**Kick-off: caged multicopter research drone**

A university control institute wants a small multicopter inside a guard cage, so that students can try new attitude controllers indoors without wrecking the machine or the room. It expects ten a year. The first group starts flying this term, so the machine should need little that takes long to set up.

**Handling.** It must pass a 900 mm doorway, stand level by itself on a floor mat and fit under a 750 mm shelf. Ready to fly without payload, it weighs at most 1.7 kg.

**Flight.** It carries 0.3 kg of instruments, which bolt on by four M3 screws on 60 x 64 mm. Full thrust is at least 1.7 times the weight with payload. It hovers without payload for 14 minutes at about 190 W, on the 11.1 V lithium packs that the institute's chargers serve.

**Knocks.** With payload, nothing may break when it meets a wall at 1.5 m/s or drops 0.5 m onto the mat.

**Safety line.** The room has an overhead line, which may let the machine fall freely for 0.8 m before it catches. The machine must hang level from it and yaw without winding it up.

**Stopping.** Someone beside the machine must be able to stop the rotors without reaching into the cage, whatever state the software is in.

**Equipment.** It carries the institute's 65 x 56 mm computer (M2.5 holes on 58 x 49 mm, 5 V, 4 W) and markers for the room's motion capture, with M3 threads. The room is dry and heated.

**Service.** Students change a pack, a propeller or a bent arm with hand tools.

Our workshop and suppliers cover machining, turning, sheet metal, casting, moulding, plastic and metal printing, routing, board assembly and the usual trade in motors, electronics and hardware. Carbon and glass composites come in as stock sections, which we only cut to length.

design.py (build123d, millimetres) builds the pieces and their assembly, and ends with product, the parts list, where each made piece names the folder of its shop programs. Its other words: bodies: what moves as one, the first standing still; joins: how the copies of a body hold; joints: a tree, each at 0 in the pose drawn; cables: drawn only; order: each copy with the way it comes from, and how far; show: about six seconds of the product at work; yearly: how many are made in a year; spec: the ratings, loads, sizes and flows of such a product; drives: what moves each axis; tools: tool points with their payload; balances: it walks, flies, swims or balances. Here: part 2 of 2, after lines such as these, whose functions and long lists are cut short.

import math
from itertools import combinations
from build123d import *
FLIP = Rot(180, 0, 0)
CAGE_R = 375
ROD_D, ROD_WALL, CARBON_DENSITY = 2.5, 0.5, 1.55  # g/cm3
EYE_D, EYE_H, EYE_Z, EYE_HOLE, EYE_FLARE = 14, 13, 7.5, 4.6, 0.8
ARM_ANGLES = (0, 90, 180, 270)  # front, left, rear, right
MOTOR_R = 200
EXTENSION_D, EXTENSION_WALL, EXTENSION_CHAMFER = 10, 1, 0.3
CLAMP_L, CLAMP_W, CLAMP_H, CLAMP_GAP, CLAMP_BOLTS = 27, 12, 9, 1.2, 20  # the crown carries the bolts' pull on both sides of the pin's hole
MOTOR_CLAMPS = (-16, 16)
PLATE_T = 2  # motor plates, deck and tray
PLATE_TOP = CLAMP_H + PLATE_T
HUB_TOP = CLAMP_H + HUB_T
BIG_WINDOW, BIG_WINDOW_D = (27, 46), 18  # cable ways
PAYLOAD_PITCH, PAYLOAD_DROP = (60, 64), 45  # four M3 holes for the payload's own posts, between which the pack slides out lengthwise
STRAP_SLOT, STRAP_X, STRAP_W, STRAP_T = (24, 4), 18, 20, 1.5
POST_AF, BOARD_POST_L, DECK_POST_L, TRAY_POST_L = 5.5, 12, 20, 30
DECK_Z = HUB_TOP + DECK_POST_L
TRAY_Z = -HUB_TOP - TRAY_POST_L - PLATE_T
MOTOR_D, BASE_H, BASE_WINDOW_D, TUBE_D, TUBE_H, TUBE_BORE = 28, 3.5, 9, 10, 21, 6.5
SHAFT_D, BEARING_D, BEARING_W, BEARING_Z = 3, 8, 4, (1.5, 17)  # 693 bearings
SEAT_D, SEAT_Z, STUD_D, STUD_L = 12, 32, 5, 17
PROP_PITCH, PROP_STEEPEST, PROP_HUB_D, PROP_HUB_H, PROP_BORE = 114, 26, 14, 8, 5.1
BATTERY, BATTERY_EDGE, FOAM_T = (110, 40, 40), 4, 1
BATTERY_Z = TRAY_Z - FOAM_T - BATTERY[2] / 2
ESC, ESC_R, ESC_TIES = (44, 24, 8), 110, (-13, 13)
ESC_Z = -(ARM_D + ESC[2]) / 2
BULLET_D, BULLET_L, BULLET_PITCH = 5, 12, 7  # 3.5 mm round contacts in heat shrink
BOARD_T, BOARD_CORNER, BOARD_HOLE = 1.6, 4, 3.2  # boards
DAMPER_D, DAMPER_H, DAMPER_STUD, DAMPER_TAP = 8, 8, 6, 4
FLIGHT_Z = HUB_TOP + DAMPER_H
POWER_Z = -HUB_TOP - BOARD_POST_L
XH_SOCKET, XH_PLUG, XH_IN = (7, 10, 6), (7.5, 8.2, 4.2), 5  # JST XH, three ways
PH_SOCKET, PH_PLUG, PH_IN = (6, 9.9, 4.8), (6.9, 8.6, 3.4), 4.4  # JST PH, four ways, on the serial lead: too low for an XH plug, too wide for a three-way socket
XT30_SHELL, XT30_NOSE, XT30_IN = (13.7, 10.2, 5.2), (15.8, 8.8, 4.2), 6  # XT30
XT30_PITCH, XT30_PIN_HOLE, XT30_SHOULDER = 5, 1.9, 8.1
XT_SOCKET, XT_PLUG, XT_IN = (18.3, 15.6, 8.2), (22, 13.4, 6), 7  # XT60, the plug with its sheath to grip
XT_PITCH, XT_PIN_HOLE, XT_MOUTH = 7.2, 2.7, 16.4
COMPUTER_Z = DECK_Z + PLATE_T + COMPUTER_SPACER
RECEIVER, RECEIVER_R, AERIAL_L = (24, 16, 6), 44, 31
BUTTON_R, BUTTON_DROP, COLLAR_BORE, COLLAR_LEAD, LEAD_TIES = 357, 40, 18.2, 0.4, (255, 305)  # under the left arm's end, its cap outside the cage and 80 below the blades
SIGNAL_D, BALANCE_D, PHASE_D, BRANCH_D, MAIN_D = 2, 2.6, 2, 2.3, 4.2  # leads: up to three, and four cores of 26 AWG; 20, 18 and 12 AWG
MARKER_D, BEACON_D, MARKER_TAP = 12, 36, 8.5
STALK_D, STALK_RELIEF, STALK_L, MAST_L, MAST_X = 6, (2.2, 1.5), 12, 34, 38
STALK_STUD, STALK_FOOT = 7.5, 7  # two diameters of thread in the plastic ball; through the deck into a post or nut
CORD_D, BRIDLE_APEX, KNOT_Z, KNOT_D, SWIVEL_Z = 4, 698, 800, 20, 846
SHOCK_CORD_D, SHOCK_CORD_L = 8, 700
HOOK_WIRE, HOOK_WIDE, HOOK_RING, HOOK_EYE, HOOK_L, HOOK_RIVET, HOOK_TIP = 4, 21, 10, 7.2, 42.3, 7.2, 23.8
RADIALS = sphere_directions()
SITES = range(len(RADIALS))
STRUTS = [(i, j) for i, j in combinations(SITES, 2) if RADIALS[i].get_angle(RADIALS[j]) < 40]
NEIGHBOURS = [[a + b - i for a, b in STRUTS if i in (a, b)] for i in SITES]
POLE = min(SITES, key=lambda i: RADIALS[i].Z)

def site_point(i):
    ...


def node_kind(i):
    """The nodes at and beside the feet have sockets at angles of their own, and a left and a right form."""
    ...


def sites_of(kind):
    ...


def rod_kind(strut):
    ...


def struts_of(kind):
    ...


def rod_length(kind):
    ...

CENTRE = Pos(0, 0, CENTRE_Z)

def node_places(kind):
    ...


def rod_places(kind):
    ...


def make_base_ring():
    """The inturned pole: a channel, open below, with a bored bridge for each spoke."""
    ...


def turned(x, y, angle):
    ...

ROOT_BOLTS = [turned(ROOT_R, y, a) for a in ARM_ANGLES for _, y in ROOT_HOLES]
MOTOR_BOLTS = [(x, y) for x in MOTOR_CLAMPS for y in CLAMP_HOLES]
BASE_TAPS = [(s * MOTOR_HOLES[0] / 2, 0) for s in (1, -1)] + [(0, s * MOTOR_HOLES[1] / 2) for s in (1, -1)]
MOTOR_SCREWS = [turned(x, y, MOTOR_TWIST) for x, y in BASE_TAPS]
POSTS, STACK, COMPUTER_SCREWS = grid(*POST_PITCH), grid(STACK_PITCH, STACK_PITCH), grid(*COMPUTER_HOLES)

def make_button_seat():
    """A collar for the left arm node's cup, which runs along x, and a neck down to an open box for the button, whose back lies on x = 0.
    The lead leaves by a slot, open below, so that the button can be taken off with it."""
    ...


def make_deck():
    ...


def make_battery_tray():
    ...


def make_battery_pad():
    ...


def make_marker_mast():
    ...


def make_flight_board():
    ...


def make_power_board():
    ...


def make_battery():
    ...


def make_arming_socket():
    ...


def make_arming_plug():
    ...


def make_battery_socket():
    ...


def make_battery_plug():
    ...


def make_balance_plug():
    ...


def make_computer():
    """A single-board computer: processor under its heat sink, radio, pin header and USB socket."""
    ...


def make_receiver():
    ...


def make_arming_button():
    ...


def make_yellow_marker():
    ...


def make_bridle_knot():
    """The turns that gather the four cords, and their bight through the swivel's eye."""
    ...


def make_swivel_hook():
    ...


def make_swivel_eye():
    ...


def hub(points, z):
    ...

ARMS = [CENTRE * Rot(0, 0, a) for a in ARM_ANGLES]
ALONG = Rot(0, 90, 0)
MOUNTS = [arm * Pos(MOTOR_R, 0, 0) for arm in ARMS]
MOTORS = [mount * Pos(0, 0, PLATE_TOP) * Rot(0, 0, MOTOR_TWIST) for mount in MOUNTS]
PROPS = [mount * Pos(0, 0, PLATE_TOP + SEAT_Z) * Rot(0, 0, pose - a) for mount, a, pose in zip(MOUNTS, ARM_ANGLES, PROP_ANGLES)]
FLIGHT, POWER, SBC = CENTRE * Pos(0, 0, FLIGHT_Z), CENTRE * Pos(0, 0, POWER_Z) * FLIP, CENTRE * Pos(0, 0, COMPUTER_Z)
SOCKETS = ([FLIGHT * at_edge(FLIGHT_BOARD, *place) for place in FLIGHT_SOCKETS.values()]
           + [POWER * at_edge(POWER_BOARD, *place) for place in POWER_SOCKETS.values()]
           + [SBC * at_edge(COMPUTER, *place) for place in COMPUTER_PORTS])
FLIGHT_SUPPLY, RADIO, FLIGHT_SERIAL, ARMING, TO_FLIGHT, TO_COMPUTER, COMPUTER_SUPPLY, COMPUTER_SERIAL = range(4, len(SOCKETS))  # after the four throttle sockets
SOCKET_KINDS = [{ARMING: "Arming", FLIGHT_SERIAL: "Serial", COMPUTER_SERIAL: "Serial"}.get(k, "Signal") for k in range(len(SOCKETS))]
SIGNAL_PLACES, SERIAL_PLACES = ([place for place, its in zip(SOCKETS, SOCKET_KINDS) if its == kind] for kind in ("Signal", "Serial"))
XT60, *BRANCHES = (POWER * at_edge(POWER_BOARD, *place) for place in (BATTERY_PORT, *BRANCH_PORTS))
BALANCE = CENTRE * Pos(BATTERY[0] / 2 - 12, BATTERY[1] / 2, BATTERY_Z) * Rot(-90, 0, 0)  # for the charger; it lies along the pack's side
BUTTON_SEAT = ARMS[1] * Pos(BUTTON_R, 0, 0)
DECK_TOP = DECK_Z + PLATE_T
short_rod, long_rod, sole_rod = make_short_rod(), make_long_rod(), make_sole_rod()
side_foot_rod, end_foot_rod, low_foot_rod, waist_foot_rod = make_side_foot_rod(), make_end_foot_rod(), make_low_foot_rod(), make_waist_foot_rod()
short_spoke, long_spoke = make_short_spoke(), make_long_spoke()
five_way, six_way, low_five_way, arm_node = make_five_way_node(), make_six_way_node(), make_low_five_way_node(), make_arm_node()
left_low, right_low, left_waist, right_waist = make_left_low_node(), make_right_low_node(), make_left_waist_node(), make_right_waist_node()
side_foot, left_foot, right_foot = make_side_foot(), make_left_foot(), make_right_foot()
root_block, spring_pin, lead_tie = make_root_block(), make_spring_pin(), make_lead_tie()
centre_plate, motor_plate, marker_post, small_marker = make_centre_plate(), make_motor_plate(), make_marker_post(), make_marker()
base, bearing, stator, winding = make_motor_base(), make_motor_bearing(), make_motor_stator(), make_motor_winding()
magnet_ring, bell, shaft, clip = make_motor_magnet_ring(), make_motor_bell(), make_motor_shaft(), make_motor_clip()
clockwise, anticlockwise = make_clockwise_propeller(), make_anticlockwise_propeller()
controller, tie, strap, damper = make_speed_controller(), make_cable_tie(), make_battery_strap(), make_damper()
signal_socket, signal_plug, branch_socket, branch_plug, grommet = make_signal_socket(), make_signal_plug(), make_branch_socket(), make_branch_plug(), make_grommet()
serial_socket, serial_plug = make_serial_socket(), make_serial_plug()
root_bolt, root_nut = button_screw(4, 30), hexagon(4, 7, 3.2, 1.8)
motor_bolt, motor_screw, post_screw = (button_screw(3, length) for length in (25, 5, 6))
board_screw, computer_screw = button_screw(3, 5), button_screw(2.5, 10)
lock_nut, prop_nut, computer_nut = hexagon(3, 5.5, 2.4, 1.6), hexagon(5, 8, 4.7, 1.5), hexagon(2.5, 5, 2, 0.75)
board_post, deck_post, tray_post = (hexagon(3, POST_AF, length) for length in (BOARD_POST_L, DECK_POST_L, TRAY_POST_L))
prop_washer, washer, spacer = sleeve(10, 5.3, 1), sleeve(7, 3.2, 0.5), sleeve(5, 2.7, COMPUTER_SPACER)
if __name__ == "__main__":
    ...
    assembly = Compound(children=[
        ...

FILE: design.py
        *[place * root_bolt for place in hub(ROOT_BOLTS, HUB_TOP)],  # Root bolt
        *[place * FLIP * root_nut for place in hub(ROOT_BOLTS, -HUB_TOP)],  # Root nut
        *[mount * Pos(x, y, PLATE_TOP) * motor_bolt for mount in MOUNTS for x, y in MOTOR_BOLTS],  # Mount bolt
        *[mount * Pos(x, y, -CLAMP_H) * FLIP * washer for mount in MOUNTS for x, y in MOTOR_BOLTS],  # Mount washer
        *[mount * Pos(x, y, -CLAMP_H - 0.5) * FLIP * lock_nut for mount in MOUNTS for x, y in MOTOR_BOLTS],  # Mount nut
        *[mount * Pos(x, y, CLAMP_H) * FLIP * motor_screw for mount in MOUNTS for x, y in MOTOR_SCREWS],  # Motor screw
        *[place * base for place in MOTORS],  # Motor base
        *[place * Pos(0, 0, z) * bearing for place in MOTORS for z in BEARING_Z],  # Motor bearing
        *[place * stator for place in MOTORS],  # Motor stator
        *[place * winding for place in MOTORS],  # Motor winding
        *[place * magnet_ring for place in MOTORS],  # Motor magnet ring
        *[place * bell for place in MOTORS],  # Motor bell
        *[place * shaft for place in MOTORS],  # Motor shaft
        *[place * clip for place in MOTORS],  # Motor clip
        *[place * clockwise for place in PROPS[::2]],  # Clockwise propeller
        *[place * anticlockwise for place in PROPS[1::2]],  # Anticlockwise propeller
        *[place * Pos(0, 0, PROP_HUB_H) * prop_washer for place in PROPS],  # Propeller washer
        *[place * Pos(0, 0, PROP_HUB_H + 1) * prop_nut for place in PROPS],  # Propeller nut
        *[arm * Pos(ESC_R, 0, ESC_Z) * controller for arm in ARMS],  # Speed controller
        *[arm * Pos(ESC_R + x, 0, 0) * tie for arm in ARMS for x in ESC_TIES],  # Cable tie
        *[place * board_post for place in hub(STACK, POWER_Z)],  # Board post
        *[place * deck_post for place in hub(POSTS, HUB_TOP)],  # Deck post
        *[place * tray_post for place in hub(POSTS, TRAY_Z + PLATE_T)],  # Tray post
        *[place * post_screw for place in hub(STACK + POSTS, -CLAMP_H)],  # Bottom plate screw
        *[place * FLIP * post_screw for place in hub(POSTS, CLAMP_H)],  # Top plate screw
        *[place * damper for place in hub(STACK, HUB_TOP)],  # Damper
        *[place * FLIP * lock_nut for place in hub(STACK, CLAMP_H)],  # Damper nut
        FLIGHT * make_flight_board(),  # Flight board-1
        *[place * board_screw for place in hub(STACK, FLIGHT_Z + BOARD_T)],  # Flight board screw
        POWER * make_power_board(),  # Power board-1
        *[place * FLIP * post_screw for place in hub(STACK, POWER_Z - BOARD_T)],  # Power board screw
        *[place * signal_socket for place in SIGNAL_PLACES],  # Signal socket
        *[place * signal_plug for place in SIGNAL_PLACES],  # Signal plug
        *[place * serial_socket for place in SERIAL_PLACES],  # Serial socket
        *[place * serial_plug for place in SERIAL_PLACES],  # Serial plug
        SOCKETS[ARMING] * make_arming_socket(),  # Arming socket-1
        SOCKETS[ARMING] * make_arming_plug(),  # Arming plug-1
        XT60 * make_battery_socket(),  # Battery socket-1
        XT60 * make_battery_plug(),  # Battery plug-1
        BALANCE * make_balance_plug(),  # Balance plug-1
        *[place * branch_socket for place in BRANCHES],  # Branch socket
        *[place * branch_plug for place in BRANCHES],  # Branch plug
        CENTRE * Pos(0, -RECEIVER_R, HUB_TOP) * make_receiver(),  # Receiver-1
        BUTTON_SEAT * make_button_seat(),  # Button seat-1
        BUTTON_SEAT * Pos(0, 0, -BUTTON_DROP) * ALONG * make_arming_button(),  # Arming button-1
        *[ARMS[1] * Pos(r, 0, 0) * lead_tie for r in LEAD_TIES],  # Lead tie
        CENTRE * Pos(0, 0, DECK_Z) * make_deck(),  # Deck-1
        *[place * spacer for place in hub(COMPUTER_SCREWS, DECK_TOP)],  # Computer spacer
        SBC * make_computer(),  # Computer-1
        *[place * computer_screw for place in hub(COMPUTER_SCREWS, COMPUTER_Z + BOARD_T)],  # Computer screw
        *[place * FLIP * computer_nut for place in hub(COMPUTER_SCREWS, DECK_Z)],  # Computer nut
        hub(POSTS, DECK_TOP)[0] * post_screw,  # Deck screw-1
        *[place * marker_post for place in hub(POSTS[1:], DECK_TOP)],  # Marker post
        *[place * small_marker for place in hub(POSTS[1:], DECK_TOP + STALK_L)],  # Marker
        CENTRE * Pos(MAST_X, 0, DECK_TOP) * make_marker_mast(),  # Marker mast-1
        CENTRE * Pos(MAST_X, 0, DECK_Z) * FLIP * lock_nut,  # Mast nut-1
        CENTRE * Pos(MAST_X, 0, DECK_TOP + MAST_L) * make_yellow_marker(),  # Yellow marker-1
        CENTRE * Pos(0, 0, TRAY_Z) * make_battery_tray(),  # Battery tray-1
        *[place * FLIP * post_screw for place in hub(POSTS, TRAY_Z)],  # Tray screw
        CENTRE * Pos(0, 0, TRAY_Z - FOAM_T) * make_battery_pad(),  # Battery pad-1
        CENTRE * Pos(0, 0, BATTERY_Z) * make_battery(),  # Battery-1
        *[CENTRE * Pos(x, 0, BATTERY_Z) * strap for x in (-STRAP_X, STRAP_X)],  # Battery strap
        *[place * arm_node for place in node_places("Arm node")],  # Arm node
        *[place * five_way for place in node_places("Five way node")],  # Five way node
        *[place * six_way for place in node_places("Six way node")],  # Six way node
        *[place * low_five_way for place in node_places("Low five way node")],  # Low five way node
        *[place * left_low for place in node_places("Left low node")],  # Left low node
        *[place * right_low for place in node_places("Right low node")],  # Right low node
        *[place * left_waist for place in node_places("Left waist node")],  # Left waist node
        *[place * right_waist for place in node_places("Right waist node")],  # Right waist node
        *[place * side_foot for place in node_places("Side foot")],  # Side foot
        *[place * left_foot for place in node_places("Left foot")],  # Left foot
        *[place * right_foot for place in node_places("Right foot")],  # Right foot
        node_places("Base ring")[0] * make_base_ring(),  # Base ring-1
        *[place * short_rod for place in rod_places("Short rod")],  # Short rod
        *[place * long_rod for place in rod_places("Long rod")],  # Long rod
        *[place * sole_rod for place in rod_places("Sole rod")],  # Sole rod
        *[place * side_foot_rod for place in rod_places("Side foot rod")],  # Side foot rod
        *[place * end_foot_rod for place in rod_places("End foot rod")],  # End foot rod
        *[place * low_foot_rod for place in rod_places("Low foot rod")],  # Low foot rod
        *[place * waist_foot_rod for place in rod_places("Waist foot rod")],  # Waist foot rod
        *[place * short_spoke for place in rod_places("Short spoke")],  # Short spoke
        *[place * long_spoke for place in rod_places("Long spoke")],  # Long spoke
        CENTRE * Pos(0, 0, KNOT_Z) * make_bridle_knot(),  # Bridle knot-1
        CENTRE * Pos(0, 0, SWIVEL_Z) * make_swivel_eye(),  # Swivel eye-1
        CENTRE * Pos(0, 0, SWIVEL_Z) * make_swivel_hook(),  # Swivel hook-1
    ])


# ---------------------------------------------------------------- the product

def copies(name, count, first=1):
    return [f"{name}-{k}" for k in range(first, first + count)]


def node_copy(i):
    return f"{node_kind(i)}-{sites_of(node_kind(i)).index(i) + 1}"


def rod_copy(strut):
    return f"{rod_kind(strut)}-{struts_of(rod_kind(strut)).index(strut) + 1}"


def connector_copies(half):
    """The sockets or the plugs of the light leads, in the order of their places."""
    return [f"{kind} {half}-{SOCKET_KINDS[:k + 1].count(kind)}" for k, kind in enumerate(SOCKET_KINDS)]


def made(name, material, finish, **more):
    return {name: {"folder": name.lower().replace(" ", "_"), "material": material, "finish": finish, **more}}


def bought(name, sold_as, material, finish, grams, **more):
    return {name: {"bought": sold_as, "material": material, "finish": finish, "grams": grams, **more}}


def thread(male, z0, z1, at=(0, 0), d=3, pitch=0.5):
    return {"male": male, "d": d, "pitch": pitch, "from": [*at, z0], "to": [*at, z1]}


def post(name, length, grams):
    return bought(name, f"hexagon standoff M3 x {length}, female-female, 5.5 across flats, aluminium", "aluminium", "black anodised", grams,
                  threads=[thread(False, 0, length / 2), thread(False, length, length / 2)])


def carbon_rod(kind):
    length = rod_length(kind)
    grams = round(math.pi * (ROD_D - ROD_WALL) * ROD_WALL * length * CARBON_DENSITY / 1000, 2)
    return bought(kind, f"pultruded carbon fibre tube {ROD_D} x {ROD_D - 2 * ROD_WALL}, cut to {length}", "carbon fibre", "#55585c plastic", grams, flexible=True)


def stalk_threads(length):
    return [thread(True, -STALK_RELIEF[1], -STALK_FOOT), thread(True, length + STALK_RELIEF[1], length + STALK_STUD)]


def point(place, x=0, y=0, z=0):
    return [round(v, 2) for v in (place * Pos(x, y, z)).position]


def way(place, x, y, z):
    return [round(v, 4) for v in (Location((0, 0, 0), place.orientation) * Pos(Vector(x, y, z).normalized())).position]


def run(place, *stations, body="frame"):
    """Points of a cable in a place's coordinates, each with its heading."""
    return [[body, point(place, *at), way(place, *heading)] for at, heading in stations]


def cable(d, finish, *runs):
    return {"d": d, "finish": finish, "through": sum(runs, [])}


OUT, IN, RISE, FALL = (1, 0, 0), (-1, 0, 0), (0, 0, 1), (0, 0, -1)
XH_TAIL, XT_TAIL = (XH_PLUG[0] - XH_IN, 0, XH_SOCKET[2] / 2), (XT_PLUG[0] - XT_IN, 0, XT_SOCKET[2] / 2)
PH_TAIL = (PH_PLUG[0] - PH_IN, 0, PH_SOCKET[2] / 2)
TAILS = [PH_TAIL if kind == "Serial" else XH_TAIL for kind in SOCKET_KINDS]
ESC_INNER, ESC_OUTER = ESC_R - ESC[0] / 2, ESC_R + ESC[0] / 2 + BULLET_L
CORD = "white plastic"
HOOK_SEAT = ((HOOK_EYE + 2 * HOOK_WIRE - HOOK_WIDE) / 2, 0, SWIVEL_Z + HOOK_L - 2 * HOOK_WIRE - SHOCK_CORD_D / 2)


def from_plug(k):
    return run(SOCKETS[k], (TAILS[k], OUT))


def to_plug(k):
    return run(SOCKETS[k], (TAILS[k], IN))


def arm_cables(k):
    arm, lead_z = ARMS[k], PLATE_TOP + BASE_H / 2 + 0.5
    phases = [cable(PHASE_D, colour, run(arm, ((MOTOR_R - MOTOR_D / 2 + 4, y, lead_z), IN), ((MOTOR_R - 23, 1.2 * y, lead_z), (-1, 0.05 * y, 0)),
                                         ((162, round_arm, 0), (-1, 0, -1)), ((ESC_OUTER, contact * BULLET_PITCH, ESC_Z), IN)))
              for colour, y, round_arm, contact in (("black rubber", -2.1, -8.5, -1), ("red rubber", 0, 8, 0), ("red rubber", 2.1, 10.5, 1))]
    supply = [cable(BRANCH_D, colour, run(BRANCHES[k], ((XT30_SHELL[0], -side * XT30_PITCH / 2, XT30_SHELL[2] / 2), OUT)), run(arm, ((ESC_INNER, side * 7, ESC_Z), OUT)))
              for colour, side in (("red rubber", 1), ("black rubber", -1))]
    signal = cable(SIGNAL_D, "white plastic", from_plug(k), run(arm, *past_bolts(-1), ((77, -10, -1), (0.5, -0.1, -1)), ((ESC_INNER, -9.5, ESC_Z + 1), OUT)))
    return phases + supply + [signal]


def past_bolts(side):
    """From the flight board between an arm's root bolts, and over the edge of the top plate."""
    return ((54, 3 * side, 20), (1, 0, -0.2)), ((70, 5 * side, 12), (1, 0.5 * side, -1))


def supply_lead(source, arm, above, target):
    """From the power board round a tray post, and up through the grommets of both centre plates."""
    below = (((48, 22, -23), (0, 1, 0.3)), ((37, 42, -20.5), (-1, 0.5, 0.1)))
    return cable(SIGNAL_D, "red rubber", from_plug(source), run(arm, *below, ((*BIG_WINDOW, -HUB_TOP), RISE), ((*BIG_WINDOW, HUB_TOP), RISE), *above), to_plug(target))


def receiver_lead():
    return cable(SIGNAL_D, "black rubber", from_plug(RADIO),
                 run(ARMS[3], ((46, 15, 22.5), (0.7, 1, 0)), ((62, 31, 20), (0, 1, -0.15)), ((53, 40, 17.5), (-1, 0, -0.15)),
                     ((RECEIVER_R, 31, HUB_TOP + 4.5), (0, -1, -0.15)), ((RECEIVER_R, RECEIVER[0] / 2, HUB_TOP + 3), (0, -1, 0))))


def button_lead():
    """Along the left arm: through the speed controller's ties, under the motor's clamps, and through its own ties."""
    beside, under = (7.5, -4.5), (0, -(EXTENSION_D + SIGNAL_D) / 2)
    return cable(SIGNAL_D, "black rubber", from_plug(ARMING),
                 run(ARMS[1], *past_bolts(1), ((80, 9, 0), (1, 0, -0.9)), *[((ESC_R + x, *beside), OUT) for x in ESC_TIES], ((150, 14, -6), (1, 0.1, -0.3)),
                     *[((MOTOR_R + 1.4 * x, 0, -CLAMP_H - SIGNAL_D), OUT) for x in MOTOR_CLAMPS], *[((r, *under), OUT) for r in LEAD_TIES],
                     ((BUTTON_R - 20, 0, -BUTTON_DROP / 2), (0.6, 0, -1)), ((BUTTON_R, 0, -BUTTON_DROP - SIGNAL_D), OUT)))


def bridle_cord(k):
    """From a stopper knot under the arm node's eye, over the cage, to the gathering knot."""
    eye, side = CAGE_R + EYE_Z, 0.72 * CORD_D
    return cable(CORD_D, CORD, run(ARMS[k], ((eye, 0, -EYE_D), RISE), ((eye, 0, EYE_D), RISE), ((eye - 14, 0, 85), (-0.28, 0, 1)), ((330, 0, 202), (-0.48, 0, 1)),
                                            ((270, 0, 300), (-0.66, 0, 1)), ((25, 0, BRIDLE_APEX - 30), (-0.66, 0, 1)), ((side, 0, BRIDLE_APEX + 25), RISE), ((side, 0, KNOT_Z + 10), RISE)))


# Rails
#   11.1 V, 60 A peak: battery -> 12 AWG pair -> XT60 -> power board J1, and straight on to the branches. Pulling this plug isolates the machine.
#     Nothing switches this rail, since a cut in the air is a crash. The balance lead serves the charger only.
#   11.1 V, 15 A each: 20 A fuses F2 to F5 -> XT30 J2 to J5 -> 18 AWG pairs -> four 20 A speed controllers -> three phase leads to each motor.
#   5 V, 0.3 A: 3 A fuse F1, U1, J6 -> flight board J5, with the pack's divided voltage on the third core; on to the receiver by J6.
#   5 V, 1.25 A: F1, U2, J7 -> computer.
#   3.3 V, 0.1 A: flight board U2 -> controller, gyroscope, magnetometer, barometer, lamps.
# Signals
#   Flight board J1 to J4 -> throttle pulses of the front, left, rear and right speed controllers, which sense the rotors by the idle phase.
#   Flight board J6 <- receiver (sticks, kill channel); J7 <-> computer (serial); J8 <- arming and stop button; BZ1 warns of a low pack.
# Plugs
#   Every three-way XH socket has 0 V on pin 1, and 5 V or nothing on pin 2. The serial lead has four-way PH plugs at both ends,
#   and the button's lead a two-way XH plug, so that no swapped lead puts 5 V on a serial pin or holds the stop gates open.
# Stop
#   With the button out, or its lead off, no pulse reaches a speed controller whatever the firmware does, and the motors are cut.
#   It is out whenever a hand goes into the cage, for the pack and its plug too.
#   In flight the kill channel or a lost link stops the pulses; so does the controller's independent watchdog if the firmware hangs.
#   As the pack runs down, the buzzer sounds and the controller lands; at 9.6 V the speed controllers throttle back.
CABLES = [lead for k in range(4) for lead in arm_cables(k)] + [
    *[cable(MAIN_D, colour, run(CENTRE, ((BATTERY[0] / 2, y, BATTERY_Z + 8), OUT), ((88 + y, -34, BATTERY_Z + 8), (0, -1, 0)), ((48, -96 - y, -40), (-1, 0, 0.3))),
            run(XT60, ((XT_TAIL[0], y, XT_TAIL[2]), IN))) for colour, y in (("red rubber", -XT_PITCH / 2), ("black rubber", XT_PITCH / 2))],
    cable(BALANCE_D, "white plastic", run(CENTRE, ((BATTERY[0] / 2, 1, BATTERY_Z + 12), OUT), ((67.5, 12, BATTERY_Z + 6), (0, 1, -0.55)), ((BATTERY[0] / 2, 23, BATTERY_Z), IN)), run(BALANCE, (XH_TAIL, IN))),
    supply_lead(TO_FLIGHT, ARMS[2], (((38, 42, 21), (1, -0.5, 0.1)), ((48, 22, 23), (0, -1, 0))), FLIGHT_SUPPLY),
    supply_lead(TO_COMPUTER, ARMS[0], (((38, 42, 30), (1, -0.6, 0.8)), ((49, 24, 39), (0, -1, 0.1))), COMPUTER_SUPPLY),
    cable(SIGNAL_D, "black rubber", from_plug(FLIGHT_SERIAL), run(CENTRE, ((43, 6.5, 24), (1, -0.15, 0.1)), ((53, -2.5, 32), (0, -1, 0.9)), ((43, -11.5, 40.3), (-1, -0.15, 0.1))), to_plug(COMPUTER_SERIAL)),
    receiver_lead(), button_lead(),
    cable(1, "grey plastic", run(ARMS[3], *[((RECEIVER_R + RECEIVER[1] / 2 + x, 3, HUB_TOP + 4), OUT) for x in (0, AERIAL_L)])),  # aerial
    *[bridle_cord(k) for k in range(4)],
    cable(SHOCK_CORD_D, CORD, run(CENTRE * Pos(HOOK_SEAT), ((0, 4, 45), FALL), ((0, 7, 7), FALL), ((0, 0, 0), (0, -1, 0)), ((0, -7, 7), RISE), ((0, -4, 45), RISE), body="hook"),
          run(CENTRE, ((0, 0, HOOK_SEAT[2] + SHOCK_CORD_L), RISE), body="hook")),  # the shock cord
]

ROTORS = ("front rotor", "left rotor", "rear rotor", "right rotor")
SENSES = (-1, 1, -1, 1)
PROPELLERS = ("Clockwise propeller-1", "Anticlockwise propeller-1", "Clockwise propeller-2", "Anticlockwise propeller-2")
EXTENSION_COPIES = ["Front extension-1", *copies("Extension", 3)]
ARM_SITES = [max(SITES, key=lambda i: RADIALS[i].dot(Vector(*turned(1, 0, a)))) for a in ARM_ANGLES]
MOTOR = "brushless outrunner motor 2212, 920 KV, 11.1 V 15 A, M5 propeller stud"
SWIVEL = "swivel snap hook 60 mm, eye 10, stainless, 45 kg"
XH, XT = "JST XH connector, 3 ways, 3 A, socket and plug", "XT60 connector, 60 A, board socket and plug"
XH4, XT30 = "JST XH plug, 4 ways, on the pack's balance lead", "XT30 connector, 30 A, board socket and plug"
XH2, PH4 = "JST XH connector, 2 ways, 3 A, socket and plug", "JST PH connector, 4 ways, 2 A, socket and plug"
LAMINATE, STRONG_ALLOY, BLACK = "phenolic laminate", "aluminium 7075-T6", "black plastic"


def turning(k):
    return [f"Motor {part}-{k + 1}" for part in ("magnet ring", "bell", "shaft", "clip")]


def put(names, source, travel=60):
    return {"put": [names] if isinstance(names, str) else list(names), "from": list(source), "travel": travel}


def arm_steps(k):
    """The root block and the extension are bonded to the arm, and pinned while the epoxy is wet."""
    n, out = k + 1, OUTWARD[k]
    return [{"group": f"arm {n}", "steps": [{"put": [f"Root block-{n}"]}, put(f"Arm-{n}", out), put(EXTENSION_COPIES[k], out), put([f"Arm pin-{n}", f"Arm pin-{n + 4}"], RISE)]},
            put(f"@arm {n}", RISE)]


def motor_steps(k):
    n = k + 1
    unit = [f"Motor base-{n}", f"Motor stator-{n}", f"Motor winding-{n}", *copies("Motor bearing", 2, 2 * k + 1), *turning(k)]
    return [{"group": f"motor {n}", "steps": [{"put": [f"Motor plate-{n}"]}, put(unit, RISE), put(copies("Motor screw", 4, 4 * k + 1), FALL)]},
            put(copies("Clamp half", 2, 9 + 2 * k), RISE), put(f"@motor {n}", RISE), put(copies("Mount bolt", 4, 4 * k + 1), RISE),
            put(copies("Clamp half", 2, 1 + 2 * k), FALL), put(copies("Mount washer", 4, 4 * k + 1), FALL), put(copies("Mount nut", 4, 4 * k + 1), FALL)]


def arm_node_steps(k):
    name, out = f"arm node {k + 1}", OUTWARD[k]
    return [{"group": name, "steps": [{"put": [node_copy(ARM_SITES[k])]}, put(f"Cage mount-{k + 1}", [-v for v in out]),
                                      *([put("Button seat-1", [-v for v in out])] if k == 1 else [])]}, put(f"@{name}", out)]


def cage_steps():
    """From the arm nodes to both poles. Each rod is pushed home in a standing node and tacked there; the free ends are then sprung aside,
    25 mm at most with 2 N, into the next node. The rods stop on their sockets' floors, so the triangles set the shape without a fixture."""
    steps, standing = [], list(ARM_SITES)
    for i in sorted(set(SITES) - set(ARM_SITES), key=lambda i: (round(abs(RADIALS[i].Z), 2), i)):
        for j in (j for j in NEIGHBOURS[i] if j in standing):
            along, name = (site_point(i) - site_point(j)).normalized(), rod_copy((min(i, j), max(i, j)))
            steps.append({"put": [name], "path": [list(along * 15), [0, 0, -100]]} if i == POLE else put(name, along, 260))
        # The base ring comes in by the pack's opening, and down on its spokes
        steps.append({"put": [node_copy(i)], "path": [[0, 0, 127], *HATCH]} if i == POLE else put(node_copy(i), RADIALS[i], 100))
        standing.append(i)
    return steps


OUTWARD = [way(arm, *OUT) for arm in ARMS]
SOCKET_COPIES, PLUG_COPIES = connector_copies("socket"), connector_copies("plug")
ON_FLIGHT, ON_POWER, ON_COMPUTER = SOCKET_COPIES[:TO_FLIGHT], SOCKET_COPIES[TO_FLIGHT:COMPUTER_SUPPLY], SOCKET_COPIES[COMPUTER_SUPPLY:]
HATCH = [[0, -63, 0], [-480, 0, 0]]  # from under the hub out through an opening at the rear
# Every screw or stud that goes into tapped metal gets medium threadlocker; every nut has a nylon insert.
# The cage's rods are bonded with toughened cyanoacrylate gel, which holds within seconds.
ORDER = [
    {"put": ["Centre plate-1"]}, put(copies("Grommet", 2), RISE), put(copies("Board post", 4) + copies("Tray post", 4), FALL), put(copies("Bottom plate screw", 8), RISE),
    *[step for k in range(4) for step in arm_steps(k)],
    {"group": "top plate", "steps": [{"put": ["Centre plate-2"]}, put(copies("Grommet", 2, 3), RISE), put(copies("Damper", 4) + copies("Deck post", 4), RISE), put(copies("Damper nut", 4) + copies("Top plate screw", 4), FALL)]},
    put("@top plate", RISE), put(copies("Root bolt", 8), RISE), put(copies("Root nut", 8), FALL),
    *[step for k in range(4) for step in motor_steps(k)],
    {"put": copies("Lead tie", 2), "in_place": "tied"},
    put(copies("Speed controller", 4), FALL), {"put": copies("Cable tie", 8), "in_place": "tied"},
    {"group": "power board", "steps": [{"put": ["Power board-1"]}, put(["Battery socket-1", *copies("Branch socket", 4), *ON_POWER], FALL)]},
    put("@power board", FALL), put(copies("Power board screw", 4), FALL),
    *[{"put": [name], "path": [[10 * v for v in out], [0, 0, -60]]} for name, out in zip(copies("Branch plug", 4), OUTWARD)],
    {"group": "flight board", "steps": [{"put": ["Flight board-1"]}, put(ON_FLIGHT, RISE)]},
    put("@flight board", RISE), put(copies("Flight board screw", 4), RISE), put("Receiver-1", RISE),
    {"group": "deck", "steps": [{"put": ["Deck-1"]}, put(copies("Computer spacer", 4), RISE), put("Computer-1", RISE), put(ON_COMPUTER, RISE),
                                put(copies("Computer screw", 4), RISE), put(copies("Computer nut", 4), FALL), put("Marker mast-1", RISE), put("Mast nut-1", FALL)]},
    put("@deck", RISE), put(["Deck screw-1", *copies("Marker post", 3)], RISE),
    *[{"put": [name], "path": [[26 * v for v in way(place, *OUT)], [120 * v for v in way(place, *RISE)]]} for name, place in zip(PLUG_COPIES, SOCKETS)],
    put([*copies("Marker", 3), "Yellow marker-1"], RISE), put("Battery tray-1", FALL), put(copies("Tray screw", 4), FALL), put("Battery pad-1", FALL),
    *[step for k in range(4) for step in arm_node_steps(k)], put("Arming button-1", OUTWARD[1]),
    *cage_steps(),
    # Propellers and battery pass through the cage's openings, as do hands and tools: the cage guards against walls and floor only.
    # To change an arm in the finished cage, take off the pack and the propeller, unplug the arm's leads and draw its two root bolts.
    # It then slides 15 inward, out of its rubber mount, swings 4 degrees past its node, and is drawn out from between the plates;
    # the tip of a side arm is sprung 7 down on the way, under the level rod there. The left arm takes the button along, peeled off its seat.
    *[{"put": [name], "path": [[0, 0, 50], [600 * v for v in way(place, side, 0, 0)]]} for name, place, side in zip(PROPELLERS, PROPS, (1, -1, -1, 1))],
    put(copies("Propeller washer", 4), RISE, 30), put(copies("Propeller nut", 4), RISE, 30),
    {"put": ["Battery-1"], "path": [[0, 0, -42], *HATCH]}, {"put": copies("Battery strap", 2), "in_place": "wound"},
    put("Battery plug-1", way(XT60, *OUT), 25), put("Balance plug-1", way(BALANCE, *RISE), 25),
    put(["Swivel eye-1", "Swivel hook-1"], RISE), {"put": ["Bridle knot-1"], "in_place": "tied"},
]


def rotors_by(*turns):
    return dict(zip(ROTORS, (360 * sense * n for sense, n in zip(SENSES, turns))))


product = {
    "name": "Caged research quadrotor",
    "yearly": 10,
    "pieces": {
        **{k: v for kind in sorted(set(map(rod_kind, STRUTS))) for k, v in carbon_rod(kind).items()},
        **{k: v for kind in sorted(set(map(node_kind, SITES))) for k, v in made(kind, "PA12", BLACK).items()},
        **made("Cage mount", "rubber NR", "black rubber"),
        **made("Arm", STRONG_ALLOY, "black anodised"),
        **made("Root block", STRONG_ALLOY, "black anodised"),
        **made("Extension", STRONG_ALLOY, "black anodised"),
        **made("Front extension", STRONG_ALLOY, "red anodised", folder="extension"),
        **made("Clamp half", "PA12", BLACK),
        **made("Button seat", "PA12", BLACK),
        **made("Centre plate", STRONG_ALLOY, "black anodised"),
        **made("Motor plate", LAMINATE, BLACK),
        **made("Deck", LAMINATE, BLACK),
        **made("Battery tray", LAMINATE, BLACK),
        **made("Battery pad", "foam", "black rubber"),
        **made("Marker post", STRONG_ALLOY, "aluminium", threads=stalk_threads(STALK_L)),
        **made("Marker mast", STRONG_ALLOY, "aluminium", threads=stalk_threads(MAST_L)),
        **made("Flight board", "FR4", BLACK),
        **made("Power board", "FR4", "green plastic"),
        **bought("Motor base", MOTOR, "aluminium 7075", "dark red anodised", 5.2, threads=[thread(False, 0, BASE_H, at) for at in BASE_TAPS]),
        **bought("Motor bearing", MOTOR, "bearing steel", "steel", 0.8),
        **bought("Motor stator", MOTOR, "electrical steel", "steel", 13.5),
        **bought("Motor winding", MOTOR, "copper", "copper", 7.5),
        **bought("Motor magnet ring", MOTOR, "steel with 14 neodymium magnets", "blackened steel", 20),
        **bought("Motor bell", MOTOR, "aluminium 7075", "black anodised", 6, threads=[thread(True, SEAT_Z, SEAT_Z + STUD_L, d=STUD_D, pitch=0.8)]),
        **bought("Motor shaft", MOTOR, "hardened steel", "steel", 1.6),
        **bought("Motor clip", MOTOR, "spring steel", "blackened steel", 0.1),
        **bought("Clockwise propeller", "propeller 10 x 4.5 inch, clockwise, bore 5", "PA6-GF30", "dark grey plastic", 11),
        **bought("Anticlockwise propeller", "propeller 10 x 4.5 inch, anticlockwise, bore 5", "PA6-GF30", "dark grey plastic", 11),
        **bought("Speed controller", "brushless speed controller 20 A, 11.1 V, sleeved, with low-voltage and temperature cut-off", "circuit board in heat shrink", BLACK, 22),
        **bought("Battery", "lithium polymer battery pack 3S, 11.1 V, 5.5 Ah, 25C, with balance lead", "lithium polymer", "#141c5a plastic", 385),
        **bought("Battery strap", "hook-and-loop battery strap 20 x 200", "fabric", "#10142e plastic", 4, flexible=True),
        **bought("Computer", "single-board computer 65 x 56, 5 V 4 W, wireless, with heat sink", "circuit board", BLACK, 34),
        **bought("Receiver", "radio control receiver 2.4 GHz, 5 V 0.2 W, serial output", "circuit board in a case", BLACK, 4),
        **bought("Arming button", "sealed push button 14 x 14 on an adhesive base, latching, 5 V 50 mA, with lead from its back", "plastic", BLACK, 2),
        **bought("Signal socket", XH, "PA6", "white plastic", 0.4),
        **bought("Signal plug", XH, "PA6", "white plastic", 0.3),
        **bought("Serial socket", PH4, "PA6", "white plastic", 0.3),
        **bought("Serial plug", PH4, "PA6", "white plastic", 0.2),
        **bought("Arming socket", XH2, "PA6", "white plastic", 0.3),
        **bought("Arming plug", XH2, "PA6", "white plastic", 0.2),
        **bought("Battery socket", XT, "PA6", "yellow plastic", 3.5),
        **bought("Battery plug", XT, "PA6", "yellow plastic", 3.5),
        **bought("Balance plug", XH4, "PA6", "white plastic", 0.4),
        **bought("Branch socket", XT30, "PA6", "yellow plastic", 1.2),
        **bought("Branch plug", XT30, "PA6", "yellow plastic", 0.9),
        **bought("Grommet", "rubber grommet for a 18 mm hole, 18 x 14, 1.5 mm panel", "rubber", "black rubber", 1.56, flexible=True),
        **bought("Marker", "reflective tracking marker 12, M3", "plastic", "grey plastic", 0.9, threads=[thread(False, 0, MARKER_TAP)]),
        **bought("Yellow marker", "tracking marker 36, hollow, M3", "plastic", "#e8e08a plastic", 5, threads=[thread(False, 0, MARKER_TAP)]),
        **bought("Damper", "rubber buffer mount 8 x 8 M3, stud 6 mm and tapped hole", "steel plates bonded to an elastomer", "black rubber", 1.3,
                 threads=[thread(True, 0, -DAMPER_STUD), thread(False, DAMPER_H, DAMPER_H - DAMPER_TAP)]),
        **bought("Cable tie", "cable tie 2.5 x 160, nylon, 80 N", "pa66", BLACK, 0.45, flexible=True),

        **bought("Lead tie", "cable tie 2.5 x 100, nylon, 80 N", "pa66", BLACK, 0.25, flexible=True),
        **bought("Arm pin", "slotted spring pin ISO 8752 2.5 x 16, heavy duty, 4.38 kN", "spring steel", "oiled spring steel", 0.37, flexible=True),
        **bought("Computer spacer", "round spacer M2.5 x 3, bore 2.7, outside 5, nylon", "PA6", BLACK, 0.05),
        **bought("Bridle knot", "braided polyester cord 4 mm, knotted", "polyester cord", CORD, 2),
        **bought("Swivel hook", SWIVEL, "stainless steel 304", "blackened steel", 9.7),
        **bought("Swivel eye", SWIVEL, "stainless steel 304", "blackened steel", 3.1),
        **post("Board post", BOARD_POST_L, 0.6), **post("Deck post", DECK_POST_L, 1.1), **post("Tray post", TRAY_POST_L, 1.7),
        **{name: {"bought": size} for name, size in {
            "Root bolt": "ISO7380 M4x30", "Mount bolt": "ISO7380 M3x25", "Motor screw": "ISO7380 M3x5", "Flight board screw": "ISO7380 M3x5",
            "Bottom plate screw": "ISO7380 M3x6", "Top plate screw": "ISO7380 M3x6", "Power board screw": "ISO7380 M3x6", "Deck screw": "ISO7380 M3x6",
            "Tray screw": "ISO7380 M3x6", "Computer screw": "ISO7380 M2.5x10", "Computer nut": "ISO10511 M2.5", "Root nut": "ISO10511 M4",
            "Mount washer": "ISO7089 M3", "Mount nut": "ISO10511 M3", "Damper nut": "ISO10511 M3", "Mast nut": "ISO10511 M3", "Propeller washer": "ISO7089 M5", "Propeller nut": "ISO7040 M5"}.items()},
    },
    "bodies": {"frame": ["Centre plate-1"], "hook": ["Swivel hook-1"],
               **{rotor: [*turning(k), PROPELLERS[k], f"Propeller washer-{k + 1}", f"Propeller nut-{k + 1}"] for k, rotor in enumerate(ROTORS)}},
    "joins": [
        *[[rod_copy(strut), node_copy(i), "glue"] for strut in STRUTS for i in strut],
        *[[name, f"Arm-{k + 1}", "glue"] for k, name in enumerate(EXTENSION_COPIES)],
        *[[f"Arm-{n}", f"Root block-{n}", "glue"] for n in range(1, 5)],
        *[[f"Arm pin-{n}", f"Root block-{n}", "press"] for n in range(1, 5)], *[[f"Arm pin-{n + 4}", f"Arm-{n}", "press"] for n in range(1, 5)],
        ["Button seat-1", node_copy(ARM_SITES[1]), "glue"], *[[name, EXTENSION_COPIES[1], "tie"] for name in copies("Lead tie", 2)],
        *[[f"Cage mount-{k + 1}", name, "press"] for k, name in enumerate(EXTENSION_COPIES)],
        *[[f"Cage mount-{k + 1}", node_copy(i), "press"] for k, i in enumerate(ARM_SITES)],
        *[[f"Cable tie-{2 * k + n}", f"{held}-{k + 1}", "tie"] for k in range(4) for n in (1, 2) for held in ("Arm", "Speed controller")],
        # The straps close on themselves by hook and loop, and open for every change of pack
        *[[name, held, "tie"] for name in copies("Battery strap", 2) for held in ("Battery-1", "Battery tray-1")],
        *[[name, board, "solder"] for board, names in (("Flight board-1", ON_FLIGHT), ("Power board-1", ON_POWER), ("Computer-1", ON_COMPUTER)) for name in names],
        *[[name, "Power board-1", "solder"] for name in ("Battery socket-1", *copies("Branch socket", 4))],
        # These three are stuck on with adhesive tape, and peel off
        ["Battery pad-1", "Battery tray-1", "glue"], ["Receiver-1", "Centre plate-2", "glue"], ["Arming button-1", "Button seat-1", "glue"],
        ["Bridle knot-1", "Swivel eye-1", "tie"],
    ],
    "joints": [*[{"name": rotor, "type": "hinge", "on": "frame", "moves": rotor, "at": point(place), "axis": [0, 0, 1]} for rotor, place in zip(ROTORS, MOTORS)],
               # In flight the hook stands still on its line, and the eye turns with the machine as it yaws
               {"name": "swivel", "type": "hinge", "on": "frame", "moves": "hook", "at": point(CENTRE, 0, 0, SWIVEL_Z), "axis": [0, 0, 1]}],
    # 920 rpm/V gives 0.0104 N m/A: 10 A steadily, 15 A at most, which turns the propeller at 7,300 rpm for 8.5 N.
    "drives": [{"joint": rotor, "by": [f"Motor stator-{k + 1}", f"Motor magnet ring-{k + 1}"], "rated": 0.1, "peak": 0.15, "speed": 43800, "brake": False} for k, rotor in enumerate(ROTORS)],
    # The payload hangs under the pack, on four posts in the tray's outer holes
    "tools": [{"on": "Battery tray-1", "at": point(CENTRE, 0, 0, TRAY_Z - PAYLOAD_DROP), "payload_kg": 0.3}],
    "balances": True,
    "cables": CABLES,
    "order": ORDER,
    "show": [{"move": rotors_by(1, 1, 1, 1), "seconds": 1},
             *[{"move": rotors_by(*turns), "seconds": 1, "steady": True} for turns in ((4, 4, 4, 4), (6, 7, 8, 7), (9, 11, 11, 9), (13, 13, 15, 11))],
             {"move": rotors_by(14, 14, 16, 12), "seconds": 1}],
    "spec": {"grams": 1570, "size": [776, 776, None], "volts": 11.1, "watts": 200, "run_hours": 0.23,
             # Full thrust on a motor; pack and payload, and a single eye, when the tether catches a fall with 107 N, or 5.7 g
             "loads": [{"on": "Motor plate-1", "newtons": 8.5, "way": [0, 0, 1]}, {"on": "Battery tray-1", "newtons": 40, "way": [0, 0, -1]},
                       {"on": "Arm node-1", "newtons": 107, "way": [0, 0, 1]}]},
}
